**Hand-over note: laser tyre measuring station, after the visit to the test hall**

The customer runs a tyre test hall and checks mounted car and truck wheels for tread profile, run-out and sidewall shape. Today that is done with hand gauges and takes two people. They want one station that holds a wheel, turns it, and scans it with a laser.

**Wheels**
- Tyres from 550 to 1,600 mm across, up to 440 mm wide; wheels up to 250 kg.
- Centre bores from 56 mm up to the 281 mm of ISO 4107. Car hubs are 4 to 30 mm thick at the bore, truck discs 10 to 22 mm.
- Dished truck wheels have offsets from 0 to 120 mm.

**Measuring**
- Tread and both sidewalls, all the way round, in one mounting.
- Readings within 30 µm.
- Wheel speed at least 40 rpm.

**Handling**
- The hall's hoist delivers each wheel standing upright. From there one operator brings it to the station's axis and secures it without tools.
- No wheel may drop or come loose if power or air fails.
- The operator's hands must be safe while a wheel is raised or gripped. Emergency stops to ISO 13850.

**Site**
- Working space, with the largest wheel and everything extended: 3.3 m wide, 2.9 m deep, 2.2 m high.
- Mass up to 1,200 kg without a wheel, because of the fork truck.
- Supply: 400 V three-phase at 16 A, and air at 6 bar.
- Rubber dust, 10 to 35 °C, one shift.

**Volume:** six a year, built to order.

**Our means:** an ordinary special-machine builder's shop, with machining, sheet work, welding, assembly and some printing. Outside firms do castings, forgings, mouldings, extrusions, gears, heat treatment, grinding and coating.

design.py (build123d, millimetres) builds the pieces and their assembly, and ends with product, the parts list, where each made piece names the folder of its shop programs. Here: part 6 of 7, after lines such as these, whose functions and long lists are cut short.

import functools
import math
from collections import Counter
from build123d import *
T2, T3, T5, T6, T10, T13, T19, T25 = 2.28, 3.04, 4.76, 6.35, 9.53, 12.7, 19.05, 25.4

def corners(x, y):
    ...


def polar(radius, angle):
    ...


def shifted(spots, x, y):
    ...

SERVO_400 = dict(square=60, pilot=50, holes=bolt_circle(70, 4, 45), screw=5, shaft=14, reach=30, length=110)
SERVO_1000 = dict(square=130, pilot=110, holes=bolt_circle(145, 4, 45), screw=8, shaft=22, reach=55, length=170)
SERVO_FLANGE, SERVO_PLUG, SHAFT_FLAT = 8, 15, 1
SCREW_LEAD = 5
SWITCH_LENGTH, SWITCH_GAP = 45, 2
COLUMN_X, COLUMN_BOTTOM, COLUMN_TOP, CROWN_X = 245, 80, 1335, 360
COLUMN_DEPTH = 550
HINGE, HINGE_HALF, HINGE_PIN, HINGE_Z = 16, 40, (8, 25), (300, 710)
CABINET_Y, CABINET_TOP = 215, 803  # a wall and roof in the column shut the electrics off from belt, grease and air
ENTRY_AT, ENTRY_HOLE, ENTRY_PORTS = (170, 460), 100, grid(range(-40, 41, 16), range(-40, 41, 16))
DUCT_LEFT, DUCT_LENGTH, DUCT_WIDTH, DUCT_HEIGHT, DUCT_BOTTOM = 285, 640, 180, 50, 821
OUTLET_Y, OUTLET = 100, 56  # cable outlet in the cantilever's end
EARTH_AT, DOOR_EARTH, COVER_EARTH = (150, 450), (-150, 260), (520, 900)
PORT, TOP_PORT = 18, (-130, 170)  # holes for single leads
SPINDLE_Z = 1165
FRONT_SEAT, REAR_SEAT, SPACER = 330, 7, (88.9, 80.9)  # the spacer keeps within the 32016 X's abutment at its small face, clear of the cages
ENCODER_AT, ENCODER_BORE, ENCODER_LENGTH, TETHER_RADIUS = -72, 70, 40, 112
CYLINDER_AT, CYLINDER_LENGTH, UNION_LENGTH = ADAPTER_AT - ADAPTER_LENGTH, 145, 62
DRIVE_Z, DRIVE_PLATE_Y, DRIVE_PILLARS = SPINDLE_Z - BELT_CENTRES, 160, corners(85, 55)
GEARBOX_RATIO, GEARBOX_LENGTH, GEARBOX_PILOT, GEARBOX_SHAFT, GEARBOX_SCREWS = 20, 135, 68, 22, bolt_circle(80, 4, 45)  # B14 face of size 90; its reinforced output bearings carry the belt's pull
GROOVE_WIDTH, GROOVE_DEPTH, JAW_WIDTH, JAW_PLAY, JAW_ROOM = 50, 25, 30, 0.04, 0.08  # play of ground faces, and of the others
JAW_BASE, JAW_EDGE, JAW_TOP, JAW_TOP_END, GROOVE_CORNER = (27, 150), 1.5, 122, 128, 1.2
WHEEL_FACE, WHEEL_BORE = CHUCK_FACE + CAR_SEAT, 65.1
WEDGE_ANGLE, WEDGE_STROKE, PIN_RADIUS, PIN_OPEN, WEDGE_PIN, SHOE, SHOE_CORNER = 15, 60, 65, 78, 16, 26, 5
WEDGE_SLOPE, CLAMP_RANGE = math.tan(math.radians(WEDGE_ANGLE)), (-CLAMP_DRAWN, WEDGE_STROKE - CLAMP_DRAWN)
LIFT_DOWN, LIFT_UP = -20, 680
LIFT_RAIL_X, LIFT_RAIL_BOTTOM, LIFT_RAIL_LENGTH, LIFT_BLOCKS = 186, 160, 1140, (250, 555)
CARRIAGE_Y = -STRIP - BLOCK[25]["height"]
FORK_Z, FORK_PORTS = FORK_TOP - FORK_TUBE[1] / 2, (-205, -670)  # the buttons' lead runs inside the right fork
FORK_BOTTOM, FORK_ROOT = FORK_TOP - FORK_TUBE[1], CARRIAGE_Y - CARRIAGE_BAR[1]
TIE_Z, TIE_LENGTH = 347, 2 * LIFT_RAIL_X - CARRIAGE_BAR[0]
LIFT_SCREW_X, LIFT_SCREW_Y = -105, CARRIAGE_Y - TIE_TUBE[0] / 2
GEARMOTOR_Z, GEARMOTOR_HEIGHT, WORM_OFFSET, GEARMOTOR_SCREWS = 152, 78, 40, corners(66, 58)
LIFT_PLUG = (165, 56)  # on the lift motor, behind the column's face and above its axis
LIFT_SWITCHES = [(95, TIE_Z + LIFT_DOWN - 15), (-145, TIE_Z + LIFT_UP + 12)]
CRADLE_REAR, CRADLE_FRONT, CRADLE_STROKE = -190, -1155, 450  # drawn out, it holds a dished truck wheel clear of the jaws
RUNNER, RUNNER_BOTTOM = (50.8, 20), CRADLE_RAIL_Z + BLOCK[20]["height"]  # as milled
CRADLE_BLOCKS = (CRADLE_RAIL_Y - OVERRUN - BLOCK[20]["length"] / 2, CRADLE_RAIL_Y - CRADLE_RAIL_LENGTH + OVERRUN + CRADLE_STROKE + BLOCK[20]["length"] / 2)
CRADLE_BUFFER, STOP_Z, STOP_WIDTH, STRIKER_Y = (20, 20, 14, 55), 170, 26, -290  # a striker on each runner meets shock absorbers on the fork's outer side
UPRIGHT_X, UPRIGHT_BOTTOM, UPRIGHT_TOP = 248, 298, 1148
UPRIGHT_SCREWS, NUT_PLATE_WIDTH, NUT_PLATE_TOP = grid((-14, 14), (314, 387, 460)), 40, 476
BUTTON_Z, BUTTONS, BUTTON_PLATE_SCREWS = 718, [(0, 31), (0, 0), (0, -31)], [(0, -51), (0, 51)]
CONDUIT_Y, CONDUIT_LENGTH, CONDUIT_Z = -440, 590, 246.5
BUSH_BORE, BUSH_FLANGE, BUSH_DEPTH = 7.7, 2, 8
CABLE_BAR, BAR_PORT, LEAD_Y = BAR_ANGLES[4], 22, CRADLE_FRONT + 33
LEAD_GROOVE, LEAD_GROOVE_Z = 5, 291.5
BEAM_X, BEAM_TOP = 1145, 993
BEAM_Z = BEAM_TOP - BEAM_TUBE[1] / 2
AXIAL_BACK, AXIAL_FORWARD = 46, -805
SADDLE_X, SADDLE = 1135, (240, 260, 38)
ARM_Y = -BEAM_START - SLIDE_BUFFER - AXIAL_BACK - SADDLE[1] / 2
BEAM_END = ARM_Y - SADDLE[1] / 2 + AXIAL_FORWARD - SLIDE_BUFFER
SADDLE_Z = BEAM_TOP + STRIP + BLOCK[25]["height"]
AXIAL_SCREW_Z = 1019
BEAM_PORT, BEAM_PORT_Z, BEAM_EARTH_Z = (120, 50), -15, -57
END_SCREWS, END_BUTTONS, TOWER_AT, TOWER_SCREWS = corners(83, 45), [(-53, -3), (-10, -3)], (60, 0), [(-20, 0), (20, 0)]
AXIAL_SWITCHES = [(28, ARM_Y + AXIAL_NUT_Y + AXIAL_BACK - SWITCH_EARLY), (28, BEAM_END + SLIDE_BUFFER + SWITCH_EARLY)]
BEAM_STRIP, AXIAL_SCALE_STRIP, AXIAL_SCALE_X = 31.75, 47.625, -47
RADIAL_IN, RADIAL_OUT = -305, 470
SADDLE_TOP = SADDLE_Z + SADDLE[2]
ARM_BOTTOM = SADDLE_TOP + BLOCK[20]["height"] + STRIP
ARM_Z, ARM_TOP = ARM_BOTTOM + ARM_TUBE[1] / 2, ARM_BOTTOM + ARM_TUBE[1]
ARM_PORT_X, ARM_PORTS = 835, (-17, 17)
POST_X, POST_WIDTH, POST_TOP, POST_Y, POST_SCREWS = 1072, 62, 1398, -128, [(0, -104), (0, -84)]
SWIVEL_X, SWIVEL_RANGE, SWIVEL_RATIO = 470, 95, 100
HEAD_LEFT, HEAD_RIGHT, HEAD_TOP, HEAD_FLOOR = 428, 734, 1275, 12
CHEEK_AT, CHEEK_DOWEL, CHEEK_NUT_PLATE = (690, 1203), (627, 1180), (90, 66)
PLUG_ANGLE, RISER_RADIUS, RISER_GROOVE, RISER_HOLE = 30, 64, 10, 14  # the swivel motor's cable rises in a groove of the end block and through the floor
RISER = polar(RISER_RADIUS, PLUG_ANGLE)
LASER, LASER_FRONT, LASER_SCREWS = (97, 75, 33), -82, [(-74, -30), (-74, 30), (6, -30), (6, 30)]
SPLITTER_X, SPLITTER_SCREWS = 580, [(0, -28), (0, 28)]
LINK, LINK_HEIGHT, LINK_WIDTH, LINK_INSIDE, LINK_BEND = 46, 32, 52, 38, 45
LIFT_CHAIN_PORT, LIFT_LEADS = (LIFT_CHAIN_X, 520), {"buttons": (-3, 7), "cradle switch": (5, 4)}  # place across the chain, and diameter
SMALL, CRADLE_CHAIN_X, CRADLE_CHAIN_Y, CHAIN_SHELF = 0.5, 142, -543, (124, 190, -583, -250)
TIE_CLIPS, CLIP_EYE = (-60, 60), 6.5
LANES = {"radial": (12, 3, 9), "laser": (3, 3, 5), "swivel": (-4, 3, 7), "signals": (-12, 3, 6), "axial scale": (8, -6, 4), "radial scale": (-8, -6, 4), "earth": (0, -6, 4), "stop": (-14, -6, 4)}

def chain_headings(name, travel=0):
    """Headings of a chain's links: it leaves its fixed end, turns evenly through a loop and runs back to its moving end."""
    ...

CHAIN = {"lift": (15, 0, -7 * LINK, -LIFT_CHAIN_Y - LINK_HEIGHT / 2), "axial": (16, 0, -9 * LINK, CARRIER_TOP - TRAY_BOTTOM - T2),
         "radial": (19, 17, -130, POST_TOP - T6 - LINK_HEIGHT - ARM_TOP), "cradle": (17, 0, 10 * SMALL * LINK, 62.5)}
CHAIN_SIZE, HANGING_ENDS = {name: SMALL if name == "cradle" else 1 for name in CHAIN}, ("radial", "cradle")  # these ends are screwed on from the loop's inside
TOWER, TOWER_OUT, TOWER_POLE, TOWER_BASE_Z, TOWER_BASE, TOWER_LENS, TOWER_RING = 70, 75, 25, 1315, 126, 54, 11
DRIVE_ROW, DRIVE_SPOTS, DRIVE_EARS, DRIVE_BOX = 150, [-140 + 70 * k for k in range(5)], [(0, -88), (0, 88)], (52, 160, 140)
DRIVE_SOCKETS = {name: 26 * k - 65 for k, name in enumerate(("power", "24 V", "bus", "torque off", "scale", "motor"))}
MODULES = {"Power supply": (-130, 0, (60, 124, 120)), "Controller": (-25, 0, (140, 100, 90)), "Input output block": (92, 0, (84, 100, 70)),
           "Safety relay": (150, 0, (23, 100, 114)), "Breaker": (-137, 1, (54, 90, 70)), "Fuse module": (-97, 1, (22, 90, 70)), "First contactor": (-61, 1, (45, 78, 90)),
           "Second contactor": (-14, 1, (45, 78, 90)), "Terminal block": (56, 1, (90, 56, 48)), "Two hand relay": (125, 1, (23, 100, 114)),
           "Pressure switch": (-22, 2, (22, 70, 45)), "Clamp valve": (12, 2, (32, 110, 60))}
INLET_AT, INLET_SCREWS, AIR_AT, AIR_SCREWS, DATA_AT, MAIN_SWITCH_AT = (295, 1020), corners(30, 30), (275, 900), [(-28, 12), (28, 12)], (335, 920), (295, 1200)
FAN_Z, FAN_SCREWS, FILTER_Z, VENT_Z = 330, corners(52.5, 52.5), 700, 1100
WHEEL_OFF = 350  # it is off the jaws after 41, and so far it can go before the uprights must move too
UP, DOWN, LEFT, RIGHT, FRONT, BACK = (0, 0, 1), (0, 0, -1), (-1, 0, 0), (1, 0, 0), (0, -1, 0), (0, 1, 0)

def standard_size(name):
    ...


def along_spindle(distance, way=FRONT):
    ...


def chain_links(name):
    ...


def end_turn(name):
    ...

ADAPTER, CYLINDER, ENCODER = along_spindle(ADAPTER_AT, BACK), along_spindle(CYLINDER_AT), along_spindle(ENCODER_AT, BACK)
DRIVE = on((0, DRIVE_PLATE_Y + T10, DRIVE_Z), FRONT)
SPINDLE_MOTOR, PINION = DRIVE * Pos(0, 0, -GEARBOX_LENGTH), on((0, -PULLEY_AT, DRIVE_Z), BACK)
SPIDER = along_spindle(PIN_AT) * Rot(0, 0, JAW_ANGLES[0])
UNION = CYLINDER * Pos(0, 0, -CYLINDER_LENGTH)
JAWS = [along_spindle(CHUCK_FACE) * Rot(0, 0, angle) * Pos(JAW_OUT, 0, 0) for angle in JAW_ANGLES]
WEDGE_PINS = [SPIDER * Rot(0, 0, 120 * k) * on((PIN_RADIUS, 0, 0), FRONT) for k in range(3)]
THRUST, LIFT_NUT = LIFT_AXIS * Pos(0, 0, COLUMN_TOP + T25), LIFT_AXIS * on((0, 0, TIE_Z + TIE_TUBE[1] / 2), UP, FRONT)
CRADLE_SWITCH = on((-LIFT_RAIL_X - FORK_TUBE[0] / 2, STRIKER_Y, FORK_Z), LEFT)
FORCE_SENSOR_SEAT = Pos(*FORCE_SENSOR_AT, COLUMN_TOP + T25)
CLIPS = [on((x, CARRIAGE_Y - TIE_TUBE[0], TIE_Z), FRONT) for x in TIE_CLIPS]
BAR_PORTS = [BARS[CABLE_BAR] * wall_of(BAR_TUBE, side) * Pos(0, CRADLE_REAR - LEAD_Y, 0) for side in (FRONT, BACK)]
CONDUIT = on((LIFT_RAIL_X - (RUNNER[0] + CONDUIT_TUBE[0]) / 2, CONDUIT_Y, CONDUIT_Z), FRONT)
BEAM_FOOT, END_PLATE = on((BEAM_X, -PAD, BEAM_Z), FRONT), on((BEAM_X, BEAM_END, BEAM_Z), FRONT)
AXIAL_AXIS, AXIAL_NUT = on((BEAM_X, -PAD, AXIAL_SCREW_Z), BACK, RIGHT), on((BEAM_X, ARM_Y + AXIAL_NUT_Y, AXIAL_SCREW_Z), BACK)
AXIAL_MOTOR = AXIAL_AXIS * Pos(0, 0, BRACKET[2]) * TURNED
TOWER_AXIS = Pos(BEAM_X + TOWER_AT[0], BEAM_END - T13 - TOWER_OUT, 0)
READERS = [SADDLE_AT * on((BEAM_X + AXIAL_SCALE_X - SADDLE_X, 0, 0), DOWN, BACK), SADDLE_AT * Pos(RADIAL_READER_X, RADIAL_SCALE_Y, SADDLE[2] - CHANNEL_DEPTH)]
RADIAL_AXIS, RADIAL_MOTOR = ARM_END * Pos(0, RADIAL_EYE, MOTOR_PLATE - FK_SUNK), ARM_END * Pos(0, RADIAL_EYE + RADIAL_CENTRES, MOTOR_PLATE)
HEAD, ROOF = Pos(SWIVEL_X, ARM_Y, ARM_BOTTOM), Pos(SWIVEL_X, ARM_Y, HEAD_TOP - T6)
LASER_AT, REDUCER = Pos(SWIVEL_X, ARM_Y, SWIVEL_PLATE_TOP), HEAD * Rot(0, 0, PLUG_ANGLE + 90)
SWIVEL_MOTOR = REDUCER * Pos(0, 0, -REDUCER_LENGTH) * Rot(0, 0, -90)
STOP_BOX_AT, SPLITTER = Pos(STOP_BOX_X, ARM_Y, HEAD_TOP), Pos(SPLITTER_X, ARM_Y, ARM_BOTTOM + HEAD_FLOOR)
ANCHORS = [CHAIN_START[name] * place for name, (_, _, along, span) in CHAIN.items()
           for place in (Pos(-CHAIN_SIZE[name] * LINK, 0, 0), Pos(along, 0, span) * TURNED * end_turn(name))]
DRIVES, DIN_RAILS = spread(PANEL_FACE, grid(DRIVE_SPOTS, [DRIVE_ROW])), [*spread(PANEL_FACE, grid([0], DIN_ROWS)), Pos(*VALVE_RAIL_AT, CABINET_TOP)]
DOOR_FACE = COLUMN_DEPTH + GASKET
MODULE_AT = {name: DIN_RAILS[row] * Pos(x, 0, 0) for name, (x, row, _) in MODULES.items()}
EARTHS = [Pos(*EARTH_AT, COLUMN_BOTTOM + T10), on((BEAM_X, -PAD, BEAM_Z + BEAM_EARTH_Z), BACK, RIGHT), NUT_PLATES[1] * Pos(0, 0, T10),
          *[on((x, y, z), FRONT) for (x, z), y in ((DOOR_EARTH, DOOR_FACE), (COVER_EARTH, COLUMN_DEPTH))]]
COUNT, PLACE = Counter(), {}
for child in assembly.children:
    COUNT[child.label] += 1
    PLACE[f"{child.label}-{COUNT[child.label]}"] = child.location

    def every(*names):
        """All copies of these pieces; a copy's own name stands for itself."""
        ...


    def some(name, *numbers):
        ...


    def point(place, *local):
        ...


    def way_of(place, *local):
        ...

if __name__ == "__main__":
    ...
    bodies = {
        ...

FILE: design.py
        "arm": every("Arm", "Arm end frame", "Arm strip", "Radial scale strip", "Radial rail", "Radial rail screw", "Motor plate", "Motor plate screw", "Slide motor-2", "Radial motor screw", "Fixed bearing-2",
                     "Radial bearing screw", "End bearing outer-2", "Radial belt", "Belt cover", "Belt cover screw", "Radial limit switch", "Radial scale", "Arm grommet", "Head floor",
                     "Floor screw", "End block", "End block screw", "Head cheek", "Cheek screw, thread lock", "Cheek dowel", "Head tie", "Head tie screw", "Head roof", "Roof screw", "Cable drum",
                     "Drum screw", "Stop box base", "Stop box lid", "Head stop button", "Stop box screw", "Sensor splitter", "Splitter screw", "Swivel reducer", "Reducer screw",
                     "Swivel motor", "Swivel motor screw", "Swivel stop pin", "Chain anchor-6", *some("Anchor screw, thread lock", 7, 8),
                     "Cheek nut plate", "Belt tensioner", "Tensioner washer", "Tensioner screw", "Earth lug-3", "Earth screw-3"),
        "radial screw": every("Radial screw", "Fixed bearing rings-2", "Screw lock nut-2", "End bearing inner-2", "Screw pulley", "Screw pulley set screw, thread lock"),
        "radial rotor": every("Slide motor rotor-2", "Motor pulley", "Motor pulley set screw, thread lock"),
        "laser": every("Swivel plate", "Swivel flexspline", "Swivel plate screw, thread lock", "Swivel pin", "Laser sensor", "Laser lamp", "Laser screw", "Cable bracket", "Cable bracket screw"),
        "swivel rotor": every("Swivel motor rotor", "Swivel wave generator"),
    }

    def joint(name, kind, base, moves, at, axis, *limits, **more):
        return {"name": name, "type": kind, "on": base, "moves": moves, "at": point(at), "axis": list(axis), **({"range": list(limits)} if limits else {}), **more}

    slope = polar(1, 90 - WEDGE_ANGLE)

    joints = [
        joint("spindle", "hinge", "frame", "spindle", along_spindle(FRONT_SEAT / 2), BACK),
        joint("spindle pinion", "hinge", "frame", "spindle pinion", DRIVE, BACK),
        joint("spindle rotor", "hinge", "frame", "spindle rotor", SPINDLE_MOTOR, BACK),
        joint("rim clamp", "slide", "spindle", "drawbar", SPIDER, BACK, *CLAMP_RANGE, after={"wheel": WHEEL_OFF}),
        *[joint(f"jaw {k}", "slide", "spindle", f"jaw {k}", PLACE[f"Jaw-{k}"] * Pos(sum(JAW_BASE) / 2, 0, -GROOVE_DEPTH / 2), way_of(PLACE[f"Jaw-{k}"], *RIGHT)) for k in (1, 2, 3)],
        *[joint(f"shoe {k}", "slide", f"jaw {k}", f"shoe {k}", WEDGE_PINS[k - 1], way_of(JAWS[k - 1], slope[0], 0, slope[1])) for k in (1, 2, 3)],
        joint("wheel", "slide", "spindle", "wheel", along_spindle(WHEEL_FACE + 10), FRONT, 0, WHEEL_OFF, comes_out=True, after={"rim clamp": CLAMP_RANGE[0]}),  # the cradle carries it off
        joint("lift", "slide", "frame", "carriage", Pos(0, CARRIAGE_Y, TIE_Z), UP, LIFT_DOWN, LIFT_UP),  # its top serves tyres of 480; a larger one meets the cradle sooner
        joint("lift screw", "hinge", "frame", "lift screw", THRUST, UP),
        joint("cradle", "slide", "carriage", "cradle", Pos(0, sum(CRADLE_BLOCKS) / 2, RUNNER_BOTTOM), FRONT, 0, CRADLE_STROKE),  # by hand; shock absorbers brake it at each end, and their magnets hold it with 30 N
        joint("axial", "slide", "frame", "saddle", Pos(BEAM_X, ARM_Y, SADDLE_Z), BACK, AXIAL_FORWARD, AXIAL_BACK),
        joint("axial screw", "hinge", "frame", "axial screw", AXIAL_AXIS, BACK),
        joint("radial", "slide", "saddle", "arm", Pos(SADDLE_X, ARM_Y, SADDLE_TOP), RIGHT, RADIAL_IN, RADIAL_OUT),
        joint("radial screw", "hinge", "arm", "radial screw", RADIAL_AXIS, RIGHT),
        joint("radial rotor", "hinge", "arm", "radial rotor", RADIAL_MOTOR, RIGHT),
        joint("swivel", "hinge", "arm", "laser", HEAD * Pos(0, 0, 5), UP, -SWIVEL_RANGE, SWIVEL_RANGE),  # its pin meets the stop pins 5 degrees further on
        joint("swivel rotor", "hinge", "arm", "swivel rotor", SWIVEL_MOTOR, UP),
    ]
    loops = [{"between": [f"shoe {k + 1}", "drawbar"], "at": point(at), "axis": way_of(at)} for k, at in enumerate(WEDGE_PINS)]

    CHAIN_ENDS, links = {"lift": ("frame", "carriage"), "axial": ("frame", "saddle"), "radial": ("saddle", "arm"), "cradle": ("carriage", "cradle")}, iter(every("Chain link", "Small chain link"))

    def chain_bends(name, travel=0):
        headings = chain_headings(name, travel)
        return {f"{name} chain link {k + 1}": heading - before for k, (before, heading) in enumerate(zip([0] + headings, headings))}

    for name, (base, end) in CHAIN_ENDS.items():
        for at, (body, bent) in zip(chain_links(name), chain_bends(name).items()):
            bodies[body], camber = [next(links)], CHAIN[name][1] / 2
            joints.append(joint(body, "hinge", base, body, at, way_of(at, *FRONT), round(-camber - bent, 5), round(LINK_BEND - bent, 5), limp=True))
            base = body
        loops.append({"between": [base, end], "at": point(at, CHAIN_SIZE[name] * LINK, 0, 0), "axis": way_of(at, *BACK)})

    PER_MM = 360 / SCREW_LEAD
    couples = [
        {"follows": "spindle pinion", "drive": "spindle", "between": ["Spindle pinion-1", "Spindle pulley-1"], "belt": "Spindle belt-1"},
        {"follows": "spindle rotor", "drive": "spindle pinion", "ratio": GEARBOX_RATIO, "between": ["Gearbox input-1", "Gearbox output-1"], "unit": True},
        {"follows": "lift screw", "drive": "lift", "ratio": -PER_MM, "between": ["Lift screw-1", "Lift nut-1"], "unit": True},
        {"follows": "axial screw", "drive": "axial", "ratio": -PER_MM, "between": ["Axial screw-1", "Axial nut-1"], "unit": True},
        {"follows": "radial screw", "drive": "radial", "ratio": PER_MM, "between": ["Radial screw-1", "Radial nut-1"], "unit": True},
        {"follows": "radial rotor", "drive": "radial screw", "between": ["Motor pulley-1", "Screw pulley-1"], "belt": "Radial belt-1"},
        {"follows": "swivel rotor", "drive": "swivel", "ratio": -SWIVEL_RATIO, "between": ["Swivel wave generator-1", "Swivel flexspline-1"], "unit": True},
    ]
    stops = [{"joint": name, "at": at, "between": [first, second]} for name, at, first, second in (
        ("lift", LIFT_DOWN, "Carriage bar-1", "Low buffer-1"), ("lift", LIFT_UP, "Carriage bar-1", "High buffer-1"),
        ("cradle", 0, "Cradle striker-1", "Cradle buffer-1"), ("cradle", CRADLE_STROKE, "Cradle striker-1", "Cradle buffer-3"),
        ("axial", AXIAL_BACK, "Saddle-1", "Axial buffer-1"), ("axial", AXIAL_FORWARD, "Axial nut housing-1", "Axial buffer-2"),
        ("radial", RADIAL_IN, "Motor plate-1", "Radial buffer-2"), ("radial", RADIAL_OUT, "End block-1", "Radial buffer-1"),
        *[("rim clamp", end, "Clamp piston-1", "Clamp cylinder-1") for end in CLAMP_RANGE])]
    # The spindle's drive limits its peak, for the belt; 90 kg m2 of wheel are 12.5 times the rotor. If the brake falls in at speed, the slip hub passes 330 Nm,
    # which is 110 at the gearbox, and the heaviest wheel stops in 1.4 s; the spindle's own encoder keeps its angle
    drives = [
        {"joint": "spindle", "by": ["Spindle motor-1", "Spindle motor rotor-1"], "rated": 250, "peak": 300, "speed": 295, "brake": True},
        {"joint": "rim clamp", "by": ["Clamp cylinder-1", "Clamp piston-1"], "rated": 11000, "peak": 11000, "speed": 30},
        {"joint": "lift", "by": ["Lift gearmotor-1", "Lift worm wheel-1"], "rated": 5000, "peak": 8000, "speed": 31, "brake": True},
        {"joint": "axial", "by": ["Slide motor-1", "Slide motor rotor-1"], "rated": 1300, "peak": 3000, "speed": 150},
        {"joint": "radial", "by": ["Slide motor-2", "Slide motor rotor-2"], "rated": 1300, "peak": 3000, "speed": 150},
        {"joint": "swivel", "by": ["Swivel motor-1", "Swivel motor rotor-1"], "rated": 7.8, "peak": 28, "speed": 45},
    ]

    # ------------------------------------------------------------ joins
    def join(kind, first, *others):
        """Each copy of the others with a copy of the first, shared out evenly."""
        firsts = every(first)
        return [[firsts[k * len(firsts) // len(copies)], copy, kind] for other in others for copies in [every(other)] for k, copy in enumerate(copies)]

    # Welds are MAG fillets and corner welds. Frame, carriage, cradle, beam, arm and housing are straightened and stress relieved after welding. Then the seats that must
    # agree are machined in one holding: on the frame the spindle's pad, the beam's pad and the lift's strips; on the beam its flange, strips and scale track; on the arm its
    joins = [
        *join("weld", "Front plate", "Left wall", "Right wall", "Crown wall", "Column floor", "Column top", "Cantilever floor", "Cantilever top", "Cantilever end",
              "Lift strip", "Stop lug", "Drive pillar", "Encoder pillar", "Spindle pad", "Beam pad"),
        *join("weld", "Cabinet wall", "Left wall", "Right wall", "Column floor", "Rear plate", "Panel pillar"), *join("weld", "Rear plate", "Hinge pin half"), *join("weld", "Rear door", "Hinge socket half"),
        *join("weld", "Rear plate", "Left wall", "Right wall", "Crown wall", "Column floor", "Column top", "Cantilever floor", "Cantilever top", "Cantilever end"),
        *join("weld", "Knee rib", "Right wall", "Cantilever floor"), *join("weld", "Leg-1", "Left wall", "Cross tube", "Short foot plate", "Short gusset"),
        *join("weld", "Leg-2", "Right wall", "Cross tube", "Long foot plate", "Long gusset"),
        *join("weld", "Long foot plate", "Long gusset"), *join("weld", "Short foot plate", "Short gusset"), *join("weld", "Leg", "Lashing ring"),
        *join("weld", "Hood back", "Hood roof", "Hood shelf"), *join("weld", "Hood roof", "Roof skirt"), *join("weld", "Hood shelf", "Shelf skirt"), *join("weld", "Spindle housing", "Housing flange"),
        *join("weld", "Carriage bar", "Fork", "Fork gusset"), *join("weld", "Fork", "Fork gusset", "Fork strip"), *join("weld", "Carriage tie", "Carriage bar", "Lift chain bracket"),
        *join("weld", "Cradle rear plate", "Cradle bar", "Cable bar", "Cradle runner"), *join("weld", "Cradle front plate", "Cradle bar", "Cable bar", "Cradle runner"),
        *join("weld", "Upright", "Grip guard", "Upright nut plate"),
        *join("weld", "Fork-1", *some("Fork lug", 1, 3)), *join("weld", "Fork-2", *some("Fork lug", 2, 4)), *join("weld", "Cradle runner", "Cradle striker"),
        *join("weld", "Fork-2", "Chain shelf"), *join("weld", "Cradle runner-2", "Cradle chain bracket", "Lead conduit"),
        *join("weld", "Beam", "Beam flange", "Beam end frame", "Beam strip", "Axial scale strip", "Tray stub"), *join("weld", "Arm", "Arm end frame", "Arm strip", "Radial scale strip", "Cheek nut plate"),
        *join("press", "Leg-1", *some("Leg plug", 1, 3)), *join("press", "Leg-2", *some("Leg plug", 2, 4)), *join("press", "Fork", "Fork plug"), *join("press", "Upright", "Upright plug"),
        *join("press", "Lead conduit", "Conduit bush"),
        *join("press", "Spindle housing", "Bearing cup"), *join("press", "Spindle", "Bearing cone-1"), *join("press", "Bearing cap", "Lip seal"),
        *join("press", "Wedge spider", "Wedge pin"), *join("press", "Cable duct", "Duct nut"),
        *join("press", "Front plate", "Beam dowel"), *join("press", "Head cheek", "Cheek dowel"), *join("press", "Head floor", "Swivel stop pin"), *join("press", "Swivel plate", "Swivel pin"),
        *join("press", "Axial screw", "End bearing inner-1"), *join("press", "Radial screw", "End bearing inner-2"),
        *join("glue", "Axial scale strip", "Axial scale"), *join("glue", "Radial scale strip", "Radial scale"), *join("glue", "Swivel motor rotor", "Swivel wave generator"),  # the tapes' own adhesive; retaining compound
        *join("glue", "Rear door", "Door gasket"), *join("glue", "Carriage tie", "Cable clip"),  # their own adhesive
        *join("snap", "Cabinet wall", "Cable entry"), *join("snap", "Column top", "Top grommet"), *join("snap", "Fork-2", "Fork grommet"),
        *join("snap", "Cantilever end", "Outlet grommet"), *join("snap", "Front plate", "Column grommet"), *join("snap", "Cable bar", "Bar grommet"), *join("snap", "Arm", "Arm grommet"),
        *[[every("Din rail", "Valve rail")[row], f"{name}-1", "clamp"] for name, (_, row, _) in MODULES.items()],  # their spring clips, which also go on from the front
    ]

    # ------------------------------------------------------------ order of assembly
    def put(way, travel, *names):
        """One step for each name; its copies come together."""
        return [{"put": [name] if name[0] == "@" else every(name), "from": list(way), "travel": travel} for name in names]

    def unit(way, travel, *names):
        return [{"put": every(*names), "from": list(way), "travel": travel}]

    def first(*names):
        return [{"put": every(*names)}]

    def fit(*names, travel=None, way=UP):
        """Screws, pins and plugs come along their own axes."""
        steps = []
        for name in names:
            ways = {}
            for copy in every(*name) if isinstance(name, list) else every(name):
                ways.setdefault(tuple(way_of(PLACE[copy], *way)), []).append(copy)
            kind = copy.rpartition("-")[0]
            steps += [{"put": copies, "from": list(along), "travel": travel or standard_size(kind)[2] + 12} for along, copies in ways.items()]
        return steps

    def path(names, *moves):
        return [{"put": [names] if names[0] == "@" else every(*[names] if isinstance(names, str) else names), "path": [list(move) for move in moves]}]

    def in_place(how, *names):
        """The belts are endless and slip over their pulleys before they are tensioned, and the chains' links snap together."""
        return [{"put": [copy], "in_place": how} for copy in every(*names)]

    def group(name, *steps):
        return [{"group": name, "steps": list(steps)}]

    order = [
        # Frame
        *first("Front plate"), *put(BACK, 30, "Drive pillar", "Encoder pillar", "Column floor", "Left wall"), *put(BACK, 340, "Cabinet wall"),
        *put(BACK, 30, "Panel pillar", "Right wall", "Cantilever floor", "Cantilever top", "Cantilever end", "Crown wall", "Column top", "Rear plate", "Hinge pin half"),
        *put(FRONT, 30, "Lift strip", "Stop lug", "Spindle pad", "Beam pad"), *put((1, 0, -1), 30, "Knee rib"), *put(LEFT, 30, "Leg-1"), *put(RIGHT, 30, "Leg-2"), *put(UP, 140, "Cross tube"),
        *put(RIGHT, 30, "Long foot plate"), *put(LEFT, 30, "Short foot plate"), *put(UP, 110, "Long gusset", "Short gusset"), *fit("Lashing ring", travel=20),
        *group("hood", *first("Hood back"), *put(UP, 60, "Hood roof"), *put(DOWN, 60, "Hood shelf", "Shelf skirt"), *put(FRONT, 300, "Roof skirt")),
        *group("shaft", *first("Spindle"), *put(BACK, 570, "Bearing cone-1", "Preload spacer")),
        *group("spindle cartridge", *first("Spindle housing"), *put(BACK, 70, "Housing flange"), *fit("Bearing cup", travel=60), *put(FRONT, 590, "@shaft"),
               *put(BACK, 230, "Bearing cone-2", "Seal sleeve"), *fit("Bearing cap", "Lip seal", travel=200), *fit("Cap screw"), *put(BACK, 180, "Spindle locknut"),
               *put(FRONT, 30, "Nose flange"), *fit("Nose screw")),
        *group("carriage", *first("Carriage tie"), *put(FRONT, 20, "Lift chain bracket"), *put(LEFT, 20, "Carriage bar-1"), *put(RIGHT, 20, "Carriage bar-2"), *put(FRONT, 30, "Fork", "Fork gusset"),
               *put(UP, 20, "Fork strip"), *put(DOWN, 20, "Chain shelf"), *fit("Fork grommet", "Cradle switch", travel=75), *fit("Cable clip", "Small chain anchor-1", travel=20),
               *fit(some("Small anchor screw, thread lock", 1, 2)),
               *unit(LEFT, 20, *some("Fork lug", 1, 3)), *unit(RIGHT, 20, *some("Fork lug", 2, 4)), *fit("Cradle buffer", travel=60)),
        *group("cradle", *first("Cradle rear plate"), *put(FRONT, 30, "Cradle bar", "Cable bar", "Cradle runner", "Cradle front plate"),
               *put(DOWN, 30, "Cradle striker", "Lead conduit", "Cradle chain bracket"), *put(BACK, 20, "Cradle stiffener", "Wear strip"), *fit("Stiffener screw", "Wear strip screw"),
               *put(DOWN, 30, "Small chain anchor-2"), *fit(some("Small anchor screw, thread lock", 3, 4)), *fit("Bar grommet", "Conduit bush", travel=15)),
        *[step for k in (1, 2) for step in group(f"upright {k}", *first(f"Upright-{k}"), *put(DOWN, 190, f"Upright nut plate-{k}"), *fit(f"Grip guard-{k}", travel=20), *put(FRONT, 50, f"Grip-{k}"),
                                                 *fit(some("Grip screw", 2 * k - 1, 2 * k)), *fit(f"Upright plug-{k}", travel=30))],
        *group("left buttons", *first("Left button plate"), *put(FRONT, 50, "Second hand button"), *put(BACK, 50, "Small ring nut-4")),
        *group("right buttons", *first("Right button plate"), *put(FRONT, 50, "Clamp button", "Up button", "Down button"), *unit(BACK, 50, *some("Small ring nut", 1, 2, 3))),
        *fit("Leg plug", "Eye bolt", "Outlet grommet", "Column grommet", "Top grommet", "Cable entry", travel=35),
        *group("valves", *first("Valve rail"), *put(LEFT, 100, "Clamp valve", "Pressure switch")), *path("@valves", (0, 0, 70), (20, 0, 0), (0, 250, 0)),
        *path("Valve rail screw", (0, 0, 90), (30, 0, 0), (0, 250, 0)),
        *path("Eye bolt nut-1", (0, 0, -70), (-200, 0, 0), (0, 400, 0)), *path("Eye bolt nut-2", (0, 0, -70), (0, 300, 0)),
        *[step for k in range(1, 5) for step in group(f"foot {k}", *first(f"Levelling foot-{k}"), *put(UP, 80, f"Foot nut-{k}")) + put(DOWN, 70, f"@foot {k}")],
        # Spindle, its drive and the rim clamp
        *put(FRONT, 220, "@spindle cartridge"), *fit("Housing screw"),
        *unit(BACK, 140, "Spindle encoder", "Encoder hub"), *fit("Tether screw", "Encoder set screw, thread lock"), *put(UP, 20, "Pulley key"), *unit(BACK, 90, "Slip hub", "Spindle pulley"),
        *group("spindle drive", *first("Spindle gearbox", "Gearbox output", "Gearbox input"), *put(FRONT, 60, "Drive plate"), *fit("Gearbox screw"), *put(FRONT, 50, "Spindle pinion"),
               *fit("Pinion set screw, thread lock", travel=30), *unit(BACK, 65, "Spindle motor", "Spindle motor rotor"), *fit("Spindle motor screw"), *fit("Gearbox set screw, thread lock", travel=60)),
        *path("@spindle drive", (0, 10, 0), (0, 0, 60), (0, 450, 0)), *in_place("wound", "Spindle belt"),
        *[step for name in ("Drive plate washer", "Drive plate screw") for step in path(name, (0, 45, 0), (0, 0, 60), (0, 400, 0))],
        *group("cylinder", *first("Clamp cylinder", "Clamp piston", "Rotary union", "Stroke sensor"), *put(FRONT, 40, "Cylinder adapter"), *fit("Adapter screw, thread lock")),
        *put(BACK, 400, "@cylinder"), *fit("Adapter set screw"), *put((0, 1, -1), 30, "Union stay"), *fit("Union screw"), *fit("Stay screw", travel=60),
        *group("chuck", *first("Chuck body"), *fit("Grease nipple", travel=15)), *put(FRONT, 670, "Drawbar"), *put(FRONT, 150, "@chuck"), *fit("Chuck screw", travel=130),
        *[step for k in (1, 2, 3) for step in group(f"jaw {k}", *first(f"Jaw-{k}"), *fit(f"Wedge shoe-{k}", travel=40))],
        *group("jaws", *first("Wedge spider"), *put(BACK, 110, "@jaw 1", "@jaw 2", "@jaw 3"), *fit("Wedge pin", travel=70)),
        *put(FRONT, 80, "@jaws"), *fit("Draw screw, thread lock", travel=130), *put(FRONT, 130, "Chuck cover"), *fit("Chuck cover screw, thread lock"),
        *fit("Jaw nut", travel=130, way=RIGHT), *put(FRONT, 30, "Top jaw"), *fit("Top jaw screw"),
        # Lift and cradle
        *put(FRONT, 30, "Lift rail"), *fit("Lift rail screw"), *unit(UP, 1120, *some("Lift block", 1, 3)), *unit(UP, 820, *some("Lift block", 2, 4)),
        *fit("Low buffer", "Lift limit switch", "Switch nut", travel=55), *unit(FRONT, 320, "Lift gearmotor", "Lift worm wheel"), *fit("Gearmotor screw"),
        *put(FRONT, 100, "@carriage"), *fit("Carriage screw"), *path(["Lift screw", "Lift nut", "Safety nut"], (0, 0, 300), (-30, -120, 0), (-400, 0, 0)),
        *path(some("Lift nut screw", 1, 5, 6), (0, 0, 35), (-30, 0, 0), (0, -1050, 0)), *path(some("Lift nut screw", 2, 3, 4), (0, 0, 35), (40, 0, 0), (0, -1050, 0)),
        *fit(some("Chain anchor", 1, 2), travel=10), *fit(some("Anchor screw, thread lock", 1, 2, 3, 4), travel=40),
        *put(UP, 80, "Thrust bracket"), *fit("Thrust bracket screw"), *put(UP, 20, "Lift force sensor"), *fit("Force sensor screw"),
        *unit(UP, 70, "Thrust bearing", "Thrust bearing rings"), *fit("Thrust bearing screw"), *put(UP, 30, "Lift lock nut"),
        *fit("High buffer", "Fork plug", travel=25), *put(UP, 30, "Cradle rail"), *fit("Cradle rail screw"),
        *unit(FRONT, 870, *some("Cradle block", 1, 3)), *unit(FRONT, 560, *some("Cradle block", 2, 4)),
        *put(UP, 90, "@cradle"), *fit("Runner screw"), *put(UP, 200, "@upright 1", "@upright 2"), *fit("Upright screw"), *put(FRONT, 50, "@left buttons", "@right buttons"), *fit("Button plate screw"),
        # Axial beam
        *put(FRONT, 30, "@hood"), *fit("Hood screw"),
        *group("axial screw", *first("Axial screw", "Axial nut"), *put(FRONT, 900, "Axial nut housing"), *fit("Axial nut screw"),
               *unit(FRONT, 20, "End bearing outer-1", "End bearing inner-1")),
        *group("end plate", *first("Beam end plate"), *put(FRONT, 50, "Emergency stop button", "Start button"), *put(BACK, 50, "Large ring nut"), *fit("Axial buffer-2", travel=15)),
        *group("beam", *first("Beam"), *put(BACK, 20, "Beam flange"), *put(FRONT, 20, "Beam end frame"), *put(UP, 20, "Beam strip", "Axial scale strip"), *put(RIGHT, 20, "Tray stub"),
               *put(UP, 30, "Axial rail", "Axial scale"), *fit("Axial rail screw"), *fit("Axial limit switch", "Axial buffer-1", travel=50),
               *unit(FRONT, 1110, *some("Axial block", 2, 4)), *unit(FRONT, 910, *some("Axial block", 1, 3)),
               *unit(BACK, 40, "Fixed bearing-1", "Fixed bearing rings-1"), *fit("Axial bearing screw"), *put(FRONT, 1250, "@axial screw"), *put(BACK, 40, "Screw lock nut-1", "Bellows coupling"),
               *put(BACK, 80, "Motor bracket"), *fit("Bracket screw", travel=100), *unit(BACK, 40, "Slide motor-1", "Slide motor rotor-1"), *fit("Axial motor screw"), *fit("Coupling set screw, thread lock", travel=40),
               *put(FRONT, 50, "@end plate"), *fit("End plate screw")),
        *put(FRONT, 230, "@beam"), *fit("Beam washer", "Beam screw", "Beam dowel", travel=70), *put(BACK, 30, "Earth lug-2"), *fit("Earth screw-2"), *put(RIGHT, 30, "Chain tray"), *fit("Tray screw"),
        # Radial arm, head and saddle
        *group("radial screw", *first("Radial screw", "Radial nut"), *put(LEFT, 660, "Radial nut housing"), *fit("Radial nut screw"),
               *unit(LEFT, 20, "End bearing outer-2", "End bearing inner-2")),
        *group("motor plate", *first("Motor plate"), *unit(RIGHT, 50, "Fixed bearing-2", "Fixed bearing rings-2"), *fit("Radial bearing screw", travel=40)),
        *group("radial motor", *first("Belt tensioner"), *unit(LEFT, 40, "Slide motor-2", "Slide motor rotor-2"), *fit("Radial motor screw"), *put(RIGHT, 30, "Motor pulley"),
               *fit("Motor pulley set screw, thread lock")),
        *group("head floor", *first("Head floor"), *fit("Swivel stop pin"), *unit(DOWN, 30, "Swivel reducer", "Swivel flexspline", "Swivel wave generator"), *fit("Reducer screw"),
               *unit(DOWN, 30, "Swivel motor", "Swivel motor rotor"), *fit("Swivel motor screw"), *put(UP, 20, "Sensor splitter"), *fit("Splitter screw")),
        *group("head roof", *first("Head roof"), *put(DOWN, 20, "Cable drum"), *fit("Drum screw"), *unit(UP, 20, "Stop box base", "Stop box lid", "Head stop button"), *fit("Stop box screw")),
        *group("saddle", *first("Saddle"), *fit("Scale reader", "Radial buffer", travel=20), *fit("Reader screw")),
        *group("arm", *first("Arm"), *put(RIGHT, 20, "Arm end frame"), *put(LEFT, 140, "Cheek nut plate"), *put(DOWN, 20, "Arm strip", "Radial scale strip"),
               *put(FRONT, 20, "Earth lug-3"), *fit("Earth screw-3"), *put(DOWN, 30, "Radial rail", "Radial scale"), *fit("Radial rail screw"),
               *fit("Radial limit switch", "Arm grommet", travel=50), *unit(LEFT, 700, *some("Radial block", 3, 4)), *unit(LEFT, 600, *some("Radial block", 1, 2)),
               *put(RIGHT, 60, "@motor plate"), *fit("Motor plate screw"), *put(LEFT, 100, "@radial screw"), *put(RIGHT, 50, "Screw lock nut-2", "Screw pulley"), *fit("Screw pulley set screw, thread lock"),
               *put(RIGHT, 140, "@radial motor"), *fit("Tensioner washer", "Tensioner screw"), *in_place("wound", "Radial belt"), *put(RIGHT, 50, "Belt cover"), *fit("Belt cover screw"),
               *put(LEFT, 30, "End block"), *put(UP, 120, "@head floor"), *fit("Floor screw", "End block screw"),
               *put(UP, 20, "Swivel plate"), *fit("Swivel plate screw, thread lock", "Swivel pin"), *unit(UP, 20, "Laser sensor", "Laser lamp"), *put(UP, 20, "Cable bracket"), *fit("Laser screw", "Cable bracket screw"),
               *put(FRONT, 20, "Head cheek-1"), *put(BACK, 20, "Head cheek-2"), *fit("Cheek screw, thread lock"), *fit("Cheek dowel", way=DOWN), *put(UP, 80, "Head tie"), *fit("Head tie screw"),
               *put(UP, 60, "@head roof"), *fit("Roof screw"), *put(DOWN, 60, "@saddle"), *fit("Radial block screw", "Nut housing screw", travel=50)),
        *path("@arm", (0, 0, 45), (0, -1250, 0)), *fit("Saddle screw", travel=50), *put(FRONT, 180, "Chain post"), *put(RIGHT, 20, "Chain carrier"), *fit("Post screw, thread lock", "Carrier screw, thread lock"),
        *unit(FRONT, 30, "Tower foot", "Tower pole", "Tower base", "Green light", "Red light", "Blue light", "Tower ring", "Tower cap"), *fit("Tower screw", travel=22),
        *fit(some("Chain anchor", 3, 4, 5, 6), travel=10), *fit(some("Anchor screw, thread lock", 5, 6, 7, 8), "Anchor bolt", "Anchor nut"), *in_place("opened", "Chain link", "Small chain link"),
        # Electrics and covers
        *group("duct", *first("Cable duct"), *fit("Duct nut")), *path("@duct", (0, 0, 50), (0, 200, 0), (200, 0, 0), (0, 400, 0)), *fit("Duct screw"),
        *[step for name in ("Earth lug-1", "Earth screw-1") for step in path(name, (0, 0, 200), (0, 250, 0))],
        *unit(BACK, 90, "Main switch", "Main switch knob"), *fit("Mains inlet", "Air regulator", "Network socket", travel=40), *fit("Inlet screw", "Regulator screw"),
        *group("panel", *first("Electrical panel"), *put(BACK, 20, "Din rail", "Servo drive", "Swivel drive", "Lift inverter"), *fit("Din rail screw", "Drive screw"),
               *put(LEFT, 380, *[name for name, (_, row, _) in MODULES.items() if row < 2])),
        *put(BACK, 320, "@panel"), *fit("Panel screw"),
        *group("door", *first("Rear door"), *put(LEFT, 20, "Hinge socket half"), *put(FRONT, 20, "Door gasket", "Filter fan", "Outlet filter"), *fit("Fan screw", "Earth bolt-1"),
               *put(FRONT, 20, "Earth lug-4", "Earth nut-1")),
        *group("cover", *first("Cantilever cover"), *fit("Earth bolt-2"), *put(FRONT, 20, "Earth lug-5", "Earth nut-2")),
        *path("@door", (0, 0, HINGE_PIN[1] + 2), (0, 80, 0)), *put(BACK, 60, "@cover", "Service cover"), *put(LEFT, 30, "Lift cover"), *fit("Door screw", "Cover screw"),
        *unit(FRONT, 200, "Wheel rim", "Tyre", "Tyre valve"),  # the clamp is open for it
    ]

    # ------------------------------------------------------------ cables
    def cable(d, *way, finish="black rubber"):
        """way: corners, which are rounded and keep the last one's place where they have None; the name of the body that carries what follows; and points that have their own body and direction."""
        through, body, spots = [], "frame", []
        for item in way:
            if isinstance(item, str):
                body = item
            elif isinstance(item[0], str):
                spots.append((item[0], Vector(*item[1]), Vector(*item[2])))
            else:
                spots.append((body, Vector(*[tuple(spots[-1][1])[k] if v is None else v for k, v in enumerate(item)]), None))
        legs = [b[1] - a[1] for a, b in zip(spots, spots[1:])]
        free = [k in (0, len(legs)) or along is not None for k, (_, _, along) in enumerate(spots)]
        for k, (body, at, along) in enumerate(spots):
            before, after = legs[max(k - 1, 0)].normalized(), legs[min(k, len(legs) - 1)].normalized()
            if free[k]:
                ends = [(at, after if along is None else along)]
            else:
                reach = min(5 * d * math.tan(math.radians(before.get_angle(after)) / 2) + 1, *[legs[j].length / (1 if free[n] else 2) for j, n in ((k - 1, k - 1), (k, k + 1))])
                ends = [(at - before * reach, before), (at + after * reach, after)]
            for end, heading in ends:
                if not through or (end - Vector(*through[-1][1])).length > 1:
                    through.append([body, [round(v, 1) for v in end], [round(v, 3) for v in heading]])
        return {"d": d, "finish": finish, "through": through}

    def in_chain(name, across, up=0):
        """The way through a chain's links, from its fixed to its moving end."""
        k = 2 * list(CHAIN).index(name)
        places = zip([CHAIN_ENDS[name][0], *chain_bends(name), CHAIN_ENDS[name][1]], [ANCHORS[k], *chain_links(name), ANCHORS[k + 1] * end_turn(name)])
        return [(body, point(at, CHAIN_SIZE[name] * LINK / 2, across, up), way_of(at, *RIGHT)) for body, at in places]

    def terminal(name, across=0, end=1):
        _, height, depth = MODULES[name][2]
        return point(MODULE_AT[name], across, end * (height / 2 - 8), depth - 12)

    def socket(drive, name):
        return point(DRIVES[drive], 0, DRIVE_SOCKETS[name], DRIVE_BOX[2] + 10)

    def lifted(at, level):
        return [at, (at[0], level, at[2])]

    def patch(d, start, end, level, finish="grey plastic"):
        return cable(d, *lifted(start, level), *lifted(end, level)[::-1], finish=finish)

    def from_above(end, height):
        return [(end[0], end[1], height), end]

    FREE_PORTS = sorted(shifted(ENTRY_PORTS, *ENTRY_AT), key=lambda spot: spot[::-1])

    def through_roof(thick=False):
        """Out of the cabinet through a free port; thick cables take those furthest from the panel, which leave room for their bends."""
        x, y = FREE_PORTS.pop(-1 if thick else 0)
        return [(x, y, CABINET_TOP - 55), (x, y, CABINET_TOP + 95 + (y - ENTRY_AT[1]) / 3)]

    def leave(start, thick=False):
        way = through_roof(thick)
        return [*lifted(start, way[0][1]), *way]

    def to_duct(start, lane, thick=False):
        """From the panel up the column and along the duct, each cable in a lane of its own."""
        y, z = 50 + 10.5 * lane, DUCT_BOTTOM + 12
        return [*leave(start, thick), (None, y, None), (DUCT_LEFT + 100, y, z)], y, z

    def to_beam(start, lane):
        way, y, z = to_duct(start, lane)
        x = BEAM_X - 40 + 18 * lane
        return [*way, (x, y, z), (x, y, BEAM_Z + BEAM_PORT_Z)], x, BEAM_Z + BEAM_PORT_Z

    def to_saddle(start, lane, name):
        """On through the outlet, the tray and the axial chain, and up onto the saddle."""
        across, up, d = LANES[name]
        (way, y, z), chain = to_duct(start, lane, d > 6), in_chain("axial", across, up)
        x, low, high, outlet = chain[0][1][0], chain[0][1][2], chain[-1][1][2], OUTLET_Y + across
        return [*way, (1120, y, z), (1240, outlet, low), (1385 + across, outlet, low), (1385 + across, -120, low), (x, -300, low), *chain,
                "saddle", (x, SADDLE_LANE - across, high), (x - 80, SADDLE_LANE - across, SADDLE_TOP + 26 - up)]

    def to_arm(start, lane, name):
        """On behind the post and through the radial chain."""
        across, up, _ = LANES[name]
        chain, y = in_chain("radial", across, up - 3), SADDLE_LANE - across
        x, top = POST_X - 68, chain[0][1][2]
        return [*to_saddle(start, lane, name), (POST_X, y, SADDLE_TOP + 26 - up), (POST_X, y, top), (x, y, top), (x, chain[0][1][1], top), *chain, "arm"], *chain[-1][1][1:]

    def to_lug(k):
        return [point(EARTHS[k], -70, 0, 3.5), point(EARTHS[k], -22, 0, 3.5)]

    def to_carriage(start, name):
        """Down in front of the cabinet and through the lift chain."""
        (across, d), (x, z) = LIFT_LEADS[name], LIFT_CHAIN_PORT
        return [*leave(start, d > 6), (x - across, 70, None), (None, None, z), (None, -LINK_HEIGHT / 2, z), *in_chain("lift", across), "carriage"]

    def in_clips(body, clips, way):
        return [(body, point(at, 0, 0, CLIP_EYE), way) for at in clips]

    def at_button(x, button):
        return x, LEAD_Y, BUTTON_Z + BUTTONS[button][1]

    def from_groove(side, button):
        """Out of the wear strip's end, under the nut plate and up the inner side of an upright."""
        x = side * (UPRIGHT_X - 17)
        return [(x, CRADLE_FRONT + LEAD_GROOVE / 2, LEAD_GROOVE_Z), (x, LEAD_Y, LEAD_GROOVE_Z), (x, LEAD_Y, NUT_PLATE_TOP), at_button(side * (UPRIGHT_X - 4), button)]

    SADDLE_LANE, AIR, EARTH = ARM_Y - 103, "#2a6fd0 plastic", "green plastic"
    inputs = [terminal("Input output block", -38 + 6.3 * k) for k in range(13)]
    stop_way, stop_x, beam_z = to_beam(terminal("Safety relay", -7), 0)
    start_way, start_x, _ = to_beam(inputs[0], 1)
    tower_way, tower_x, _ = to_beam(inputs[1], 2)
    switch_ways = [to_beam(inputs[2 + k], 3 + k) for k in range(2)]
    axial_way, axial_y, duct_z = to_duct(socket(1, "motor"), 11, True)
    radial_way, _, arm_run = to_arm(socket(2, "motor"), 5, "radial")
    laser_way, laser_y, _ = to_arm(terminal("Controller", -50), 6, "laser")
    swivel_way = to_arm(socket(3, "motor"), 7, "swivel")[0]
    signal_way = to_arm(inputs[6], 8, "signals")[0]
    head_stop_way, head_stop_y, head_stop_run = to_arm(terminal("Safety relay", 7), 12, "stop")
    earth_way, earth_y, earth_run = to_arm(terminal("Terminal block", 20), -1, "earth")
    beam_earth_way, beam_earth_y, _ = to_duct(terminal("Terminal block", 28), -2)
    ports = [point(SPLITTER, x, y, 24) for x, y in corners(7, 12)]
    inlet, main_in, main_out = (INLET_AT[0], COLUMN_DEPTH - 25, INLET_AT[1]), *[(MAIN_SWITCH_AT[0] + side * 14, COLUMN_DEPTH - T13 - 60, MAIN_SWITCH_AT[1]) for side in (1, -1)]

    # Rails: 400 V 16 A from the inlet through main switch and breaker; from there to the power supply, and through both contactors to the drives' terminals.
    #   24 V 20 A from the power supply through the fuse module: 4 A to the controller, 4 A to the input and output block, 2 A to the safety relay, 6 A to the swivel drive,
    #   and 6 A to all five drives for their boards, encoders, scales and brakes; these stay on after a stop.
    # Air, 6 bar, from the regulator through the valve to the union, all outside the cabinet; the clamping line passes the pressure switch. The valve's detent keeps it where
    #   it was last put, so the clamping line stays live through the run and after a stop, and makes up what seeps. Its regulator is on an output, and sets 2 bar for car wheels.
    # Motors, each on one hybrid cable with its encoder: spindle (1 kW, 2.8 A, brake) on Servo drive-1, axial and radial (400 W, 1.1 A, 3.3 A peak) on
    #   Servo drive-2 and -3, swivel (24 V, 5 A) on the swivel drive, lift (750 W, 1.8 A, brake) on the inverter. Each brake has its drive's output.
    #   Motors and switches in the beam and the arm have their leads plugged on before they go in; the lift's motor and lower switch are plugged through the hatch in the left wall.
    # Sensors: spindle encoder and laser on the controller; each scale on its own socket of its slide's drive; pressure switch, stroke sensor, lift force sensor, cradle switch,
    #   lift and axial limit switches on inputs; the radial limit switches on inputs through the splitter's trunk.
    # Stop buttons: the beam's and the head's, each on its own two-channel cable to the safety relay. At once it takes the supply from the two hand relay, and so from the valve's coils and the lift,
    #   and has the controller ramp all drives down (1.6 s with the heaviest wheel); after 2 s it drops both contactors and the drives' torque, and the brakes hold (stop category 1).
    # Two hands: the second hand button and the clamp, up or down button work the two hand relay, whose contacts feed the valve's coils and release the lift's torque.
    # Interlocks: the spindle turns only with pressure, with the piston short of its end and within 2 mm of the wheel's stroke, and with the lift down. The clamp opens only with the spindle
    #   at rest, the cradle in and the wheel's weight on it. The lift runs only with the head drawn back 150; it slows 10 before the tyre, and stops at the wheel's weight + 500 N.
    # Start button on an input; tower and fan on outputs.
    # Earth: from the inlet to the screw on the column's floor and on to the terminals; from there a wire each to beam, arm, door and cover.
    cables = [
        # Supply
        cable(10, *lifted(inlet, 420), *lifted(main_in, 420)[::-1]),
        cable(10, *leave(terminal("Breaker", -10), True), (None, None, 1050), *lifted(main_out, 420)[::-1]),
        patch(7, terminal("Breaker", -15, -1), terminal("Power supply", -15, -1), 420, "black rubber"),
        patch(8, terminal("Breaker", 15, -1), terminal("First contactor"), 400, "black rubber"),
        patch(8, terminal("First contactor", 0, -1), terminal("Second contactor"), 400, "black rubber"),
        patch(8, terminal("Second contactor", 0, -1), terminal("Terminal block", 0, -1), 400, "black rubber"),
        *[patch(7, terminal("Terminal block", -40 + 10 * k), socket(drive, "power"), 445 + 8 * k, "black rubber") for k, drive in enumerate((0, 1, 2, 4))],
        patch(6, terminal("Power supply", 15, -1), terminal("Fuse module", 0, -1), 430, "blue plastic"),
        *[patch(4, terminal("Fuse module", 4.3 * (k - 2)), end, 430 + 6 * k, "blue plastic")
          for k, end in enumerate((terminal("Controller", 40), terminal("Input output block", 0, -1), terminal("Safety relay", -8, -1), socket(3, "power"), socket(0, "24 V")))],
        *[patch(4, socket(k, "24 V"), socket(k + 1, "24 V"), 428, "blue plastic") for k in range(4)],
        # Earth
        cable(4, *to_lug(0)[::-1], (80, EARTH_AT[1], 150), (222, 490, 200), *through_roof(), *lifted((inlet[0] - 15, *inlet[1:]), 470)[::-1], finish=EARTH),
        cable(4, *lifted(terminal("Terminal block", 40, -1), 420), (20, 420, COLUMN_BOTTOM + T10 + 3.5), *to_lug(0), finish=EARTH),
        cable(4, *beam_earth_way, (1000, beam_earth_y, duct_z), (1040, beam_earth_y, BEAM_Z + BEAM_EARTH_Z), (BEAM_X - 70, 30, BEAM_Z + BEAM_EARTH_Z), point(EARTHS[1], -45, 0, 3.5), to_lug(1)[1], finish=EARTH),
        cable(4, *earth_way, (ARM_PORT_X + 40, earth_y, earth_run), (ARM_PORT_X, ARM_Y + ARM_PORTS[0] + 7, earth_run + 16), (ARM_PORT_X, ARM_Y + ARM_PORTS[0] + 7, CHEEK_AT[1]), *to_lug(2), finish=EARTH),
        cable(4, *lifted(terminal("Terminal block", 30, -1), 470), (20, 500, 200), *to_lug(3), finish=EARTH),
        cable(4, *leave(terminal("Terminal block", 36)), (360, 500, 900), *to_lug(4), finish=EARTH),
        # Control inside the cabinet
        *[patch(4, terminal("Safety relay", 4 * k - 4, -1), terminal(name, 16), 410 + 6 * k) for k, name in enumerate(("First contactor", "Second contactor"))],
        patch(4, terminal("Safety relay", -2.5), socket(3, "torque off"), 430), *[patch(4, socket(k, "torque off"), socket(k + 1, "torque off"), 428) for k in range(3)],
        patch(4, terminal("Safety relay", 2.5), inputs[12], 385), patch(4, terminal("Safety relay", 8, -1), terminal("Two hand relay", 8), 390),
        patch(4, terminal("Two hand relay", 3), socket(4, "torque off"), 440), patch(5, terminal("Two hand relay", -3), terminal("Input output block", 24, -1), 385),
        patch(5, terminal("Controller", 55), socket(0, "bus"), 440, "green plastic"), *[patch(5, socket(k, "bus"), socket(k + 1, "bus"), 432, "green plastic") for k in range(4)],
        patch(5, terminal("Controller", 40, -1), terminal("Input output block", 12, -1), 370, "green plastic"),
        cable(4, *lifted(terminal("Input output block", 34, -1), 480), (-45, DOOR_FACE - 19, 440), (-45, DOOR_FACE - 19, FAN_Z + 60)),
        cable(5, *leave(terminal("Controller", -30)), *lifted((DATA_AT[0], COLUMN_DEPTH - T13 - 6, DATA_AT[1]), 480)[::-1], finish="green plastic"),
        # Rim clamp
        cable(5, *leave(terminal("Two hand relay", -6, -1)), (None, None, 990), *from_above(terminal("Clamp valve", -8, -1), 990)),
        cable(4, *leave(inputs[11]), (None, None, 970), *from_above(terminal("Clamp valve", 8, -1), 970)),
        cable(4, *leave(inputs[7]), (None, None, 980), *from_above(terminal("Pressure switch", 6, -1), 980)),
        cable(4, *leave(inputs[8]), (None, point(UNION, 0, 0, -UNION_LENGTH / 2)[1], SPINDLE_Z), point(UNION, 64, 0, -UNION_LENGTH / 2)),
        cable(8, *lifted((AIR_AT[0], COLUMN_DEPTH - T13 - 6, AIR_AT[1]), 470), (240, 470, 1005), *from_above(terminal("Clamp valve", 10), 1005), finish=AIR),
        cable(8, *from_above(terminal("Clamp valve"), 910)[::-1], *from_above(terminal("Pressure switch", -5, -1), 910), finish=AIR),
        *[cable(8, *from_above(start, 1040)[::-1], (start[0], port[1], SPINDLE_Z), port, finish=AIR)
          for start, z in ((terminal("Pressure switch"), -12), (terminal("Clamp valve", -10), -42)) for port in [point(UNION, -50, 0, z)]],

        # Spindle and lift
        cable(10, *leave(socket(0, "motor"), True), (None, None, 990), (0, 535, 990), (0, 535, DRIVE_Z), point(SPINDLE_MOTOR, 0, 0, -SERVO_1000["length"] - SERVO_PLUG), finish="orange plastic"),
        cable(6, *leave(terminal("Controller", 20)), (None, None, 1025), (-150, 300, None), (None, -ENCODER_AT + ENCODER_LENGTH / 2, None), (None, None, SPINDLE_Z),
              point(ENCODER, 82, 0, ENCODER_LENGTH / 2), finish="green plastic"),
        cable(10, *leave(socket(4, "motor"), True), (None, 190, None), (None, None, 300), *from_above((LIFT_SCREW_X + WORM_OFFSET, LIFT_PLUG[0], GEARMOTOR_Z + LIFT_PLUG[1]), 300), finish="orange plastic"),
        *[cable(4, *leave(inputs[4 + k]), (222, 70, None), (None, None, z), (x, 70, z), (x, CARRIAGE_Y + SWITCH_GAP + SWITCH_LENGTH + 25, z)) for k, (x, z) in enumerate(LIFT_SWITCHES)],
        cable(4, *leave(inputs[9]), (None, None, 1285), (*TOP_PORT, None), (None, None, COLUMN_TOP + 75), *from_above(point(FORCE_SENSOR_SEAT, 0, 0, 24), COLUMN_TOP + 75)),
        # Cradle: one lead for all four buttons runs inside the right fork, through the small chain and the conduit, under the runner and up through the bar;
        # links join the right three, and a second lead goes on to the left upright
        cable(4, *to_carriage(inputs[10], "cradle switch"), (None, None, 215), (90, None, None), (90, None, TIE_Z), *in_clips("carriage", CLIPS[::-1], LEFT),
              (-100, None, None), (-100, -156, FORK_Z), (-100, STRIKER_Y, FORK_Z), point(CRADLE_SWITCH, 0, 0, -SWITCH_LENGTH - 25)),
        cable(7, *to_carriage(terminal("Two hand relay", 5, -1), "buttons"), (None, None, 215), (110, FORK_PORTS[0], FORK_Z), (LIFT_RAIL_X + 8, None, None), (None, FORK_PORTS[1], None),
              (110, None, None), (CRADLE_CHAIN_X, CRADLE_CHAIN_Y - 65, FORK_BOTTOM + SMALL * LINK_HEIGHT / 2), *in_chain("cradle", 0), "cradle", (None, -365, None), point(CONDUIT, 0, 0, -25),
              *[("cradle", point(CONDUIT, 0, 0, z), FRONT) for z in (-BUSH_FLANGE, CONDUIT_LENGTH + BUSH_FLANGE)], point(CONDUIT, 0, 0, CONDUIT_LENGTH + 12), (None, LEAD_Y + 48, RUNNER_BOTTOM - 5), (None, LEAD_Y, None),
              point(BAR_PORTS[0], 0, 0, 28), point(BAR_PORTS[1], 0, 0, 16), (UPRIGHT_X + 3, LEAD_Y + 6, BUTTON_Z - 22), at_button(UPRIGHT_X + 3, 1)),
        *[cable(4, "cradle", *[at_button(UPRIGHT_X - 4, button) for button in (1, other)]) for other in (0, 2)],
        cable(4, "cradle", *from_groove(1, 2)[::-1], *from_groove(-1, 0)),
        # Beam
        *[cable(d, *way, (x, BEAM_END + 160, beam_z), (end[0], BEAM_END + 80, end[2]), end)
          for d, way, x, end in ((6, stop_way, stop_x, point(END_PLATE, *END_BUTTONS[0], T13 - 34)), (5, start_way, start_x, point(END_PLATE, *END_BUTTONS[1], T13 - 34)))],
        cable(5, *tower_way, (tower_x, BEAM_END + 200, beam_z), point(END_PLATE, *TOWER_AT, -80), point(TOWER_AXIS, 0, 0, BEAM_Z), point(TOWER_AXIS, 0, 0, TOWER_BASE_Z + 22)),
        *[cable(4, *way, (lane, y + 90, beam_z), (BEAM_X + x, y, beam_z), (BEAM_X + x, y, BEAM_TOP + SWITCH_GAP - SWITCH_LENGTH)) for (way, lane, _), (x, y) in zip(switch_ways, AXIAL_SWITCHES)],
        cable(9, *axial_way, (1000, axial_y, duct_z), (BEAM_X, 270, 900), (BEAM_X, 270, AXIAL_SCREW_Z), point(AXIAL_MOTOR, 0, 0, -SERVO_400["length"] - SERVO_PLUG), finish="orange plastic"),
        # Saddle: the two scales
        cable(4, *to_saddle(socket(1, "scale"), 9, "axial scale"), (1200, SADDLE_LANE - 8, SADDLE_TOP + 32), (BEAM_X + AXIAL_SCALE_X + 5, ARM_Y - 146, SADDLE_TOP + 20), (None, None, SADDLE_Z - 14),
              (None, ARM_Y - 50, None), point(READERS[0], -13, 0, 14)),
        cable(4, *to_saddle(socket(2, "scale"), 10, "radial scale"), (SADDLE_X + 107, ARM_Y - 70, SADDLE_TOP + 6), (SADDLE_X + 107, ARM_Y - 18, SADDLE_TOP + 6),
              point(READERS[1], 0, -35, 6), point(READERS[1], 0, -5, 6)),
        # Arm and head
        cable(9, *radial_way, (ARM_PORT_X, ARM_Y + ARM_PORTS[0], arm_run + 30), (ARM_PORT_X, ARM_Y + ARM_PORTS[0], ARM_Z), (1400, ARM_Y, ARM_Z), point(RADIAL_MOTOR, 0, 0, -SERVO_400["length"] - SERVO_PLUG)),
        cable(5, *laser_way, (800, laser_y, arm_run), (735, laser_y, HEAD_TOP + 12), (600, ARM_Y + 44, HEAD_TOP + 12), (SWIVEL_X, ARM_Y + 44, HEAD_TOP + 22), (SWIVEL_X, ARM_Y, HEAD_TOP + 22),
              "laser", point(LASER_AT, 0, 0, 60), point(LASER_AT, 20, -32, 56), point(LASER_AT, 62, -32, 56), point(LASER_AT, 62, 0, LASER[2] / 2), point(LASER_AT, LASER_FRONT + LASER[0] + 10, 0, LASER[2] / 2)),
        cable(7, *swivel_way, (ARM_PORT_X, ARM_Y + ARM_PORTS[1] - 4, arm_run + 24), (ARM_PORT_X, ARM_Y + ARM_PORTS[1] - 4, ARM_Z), (740, ARM_Y + 44, ARM_BOTTOM + 30), (SPLITTER_X, None, None),
              point(HEAD, *RISER, 30), point(SWIVEL_MOTOR, RISER_RADIUS, 0, -34), point(SWIVEL_MOTOR, 38, 0, -34), finish="light grey plastic"),
        cable(6, *signal_way, (ARM_PORT_X, ARM_Y + ARM_PORTS[1] + 4, arm_run + 18), (ARM_PORT_X, ARM_Y + ARM_PORTS[1] + 4, ARM_Z + 5), (*ports[3][:2], ARM_Z + 5), ports[3]),
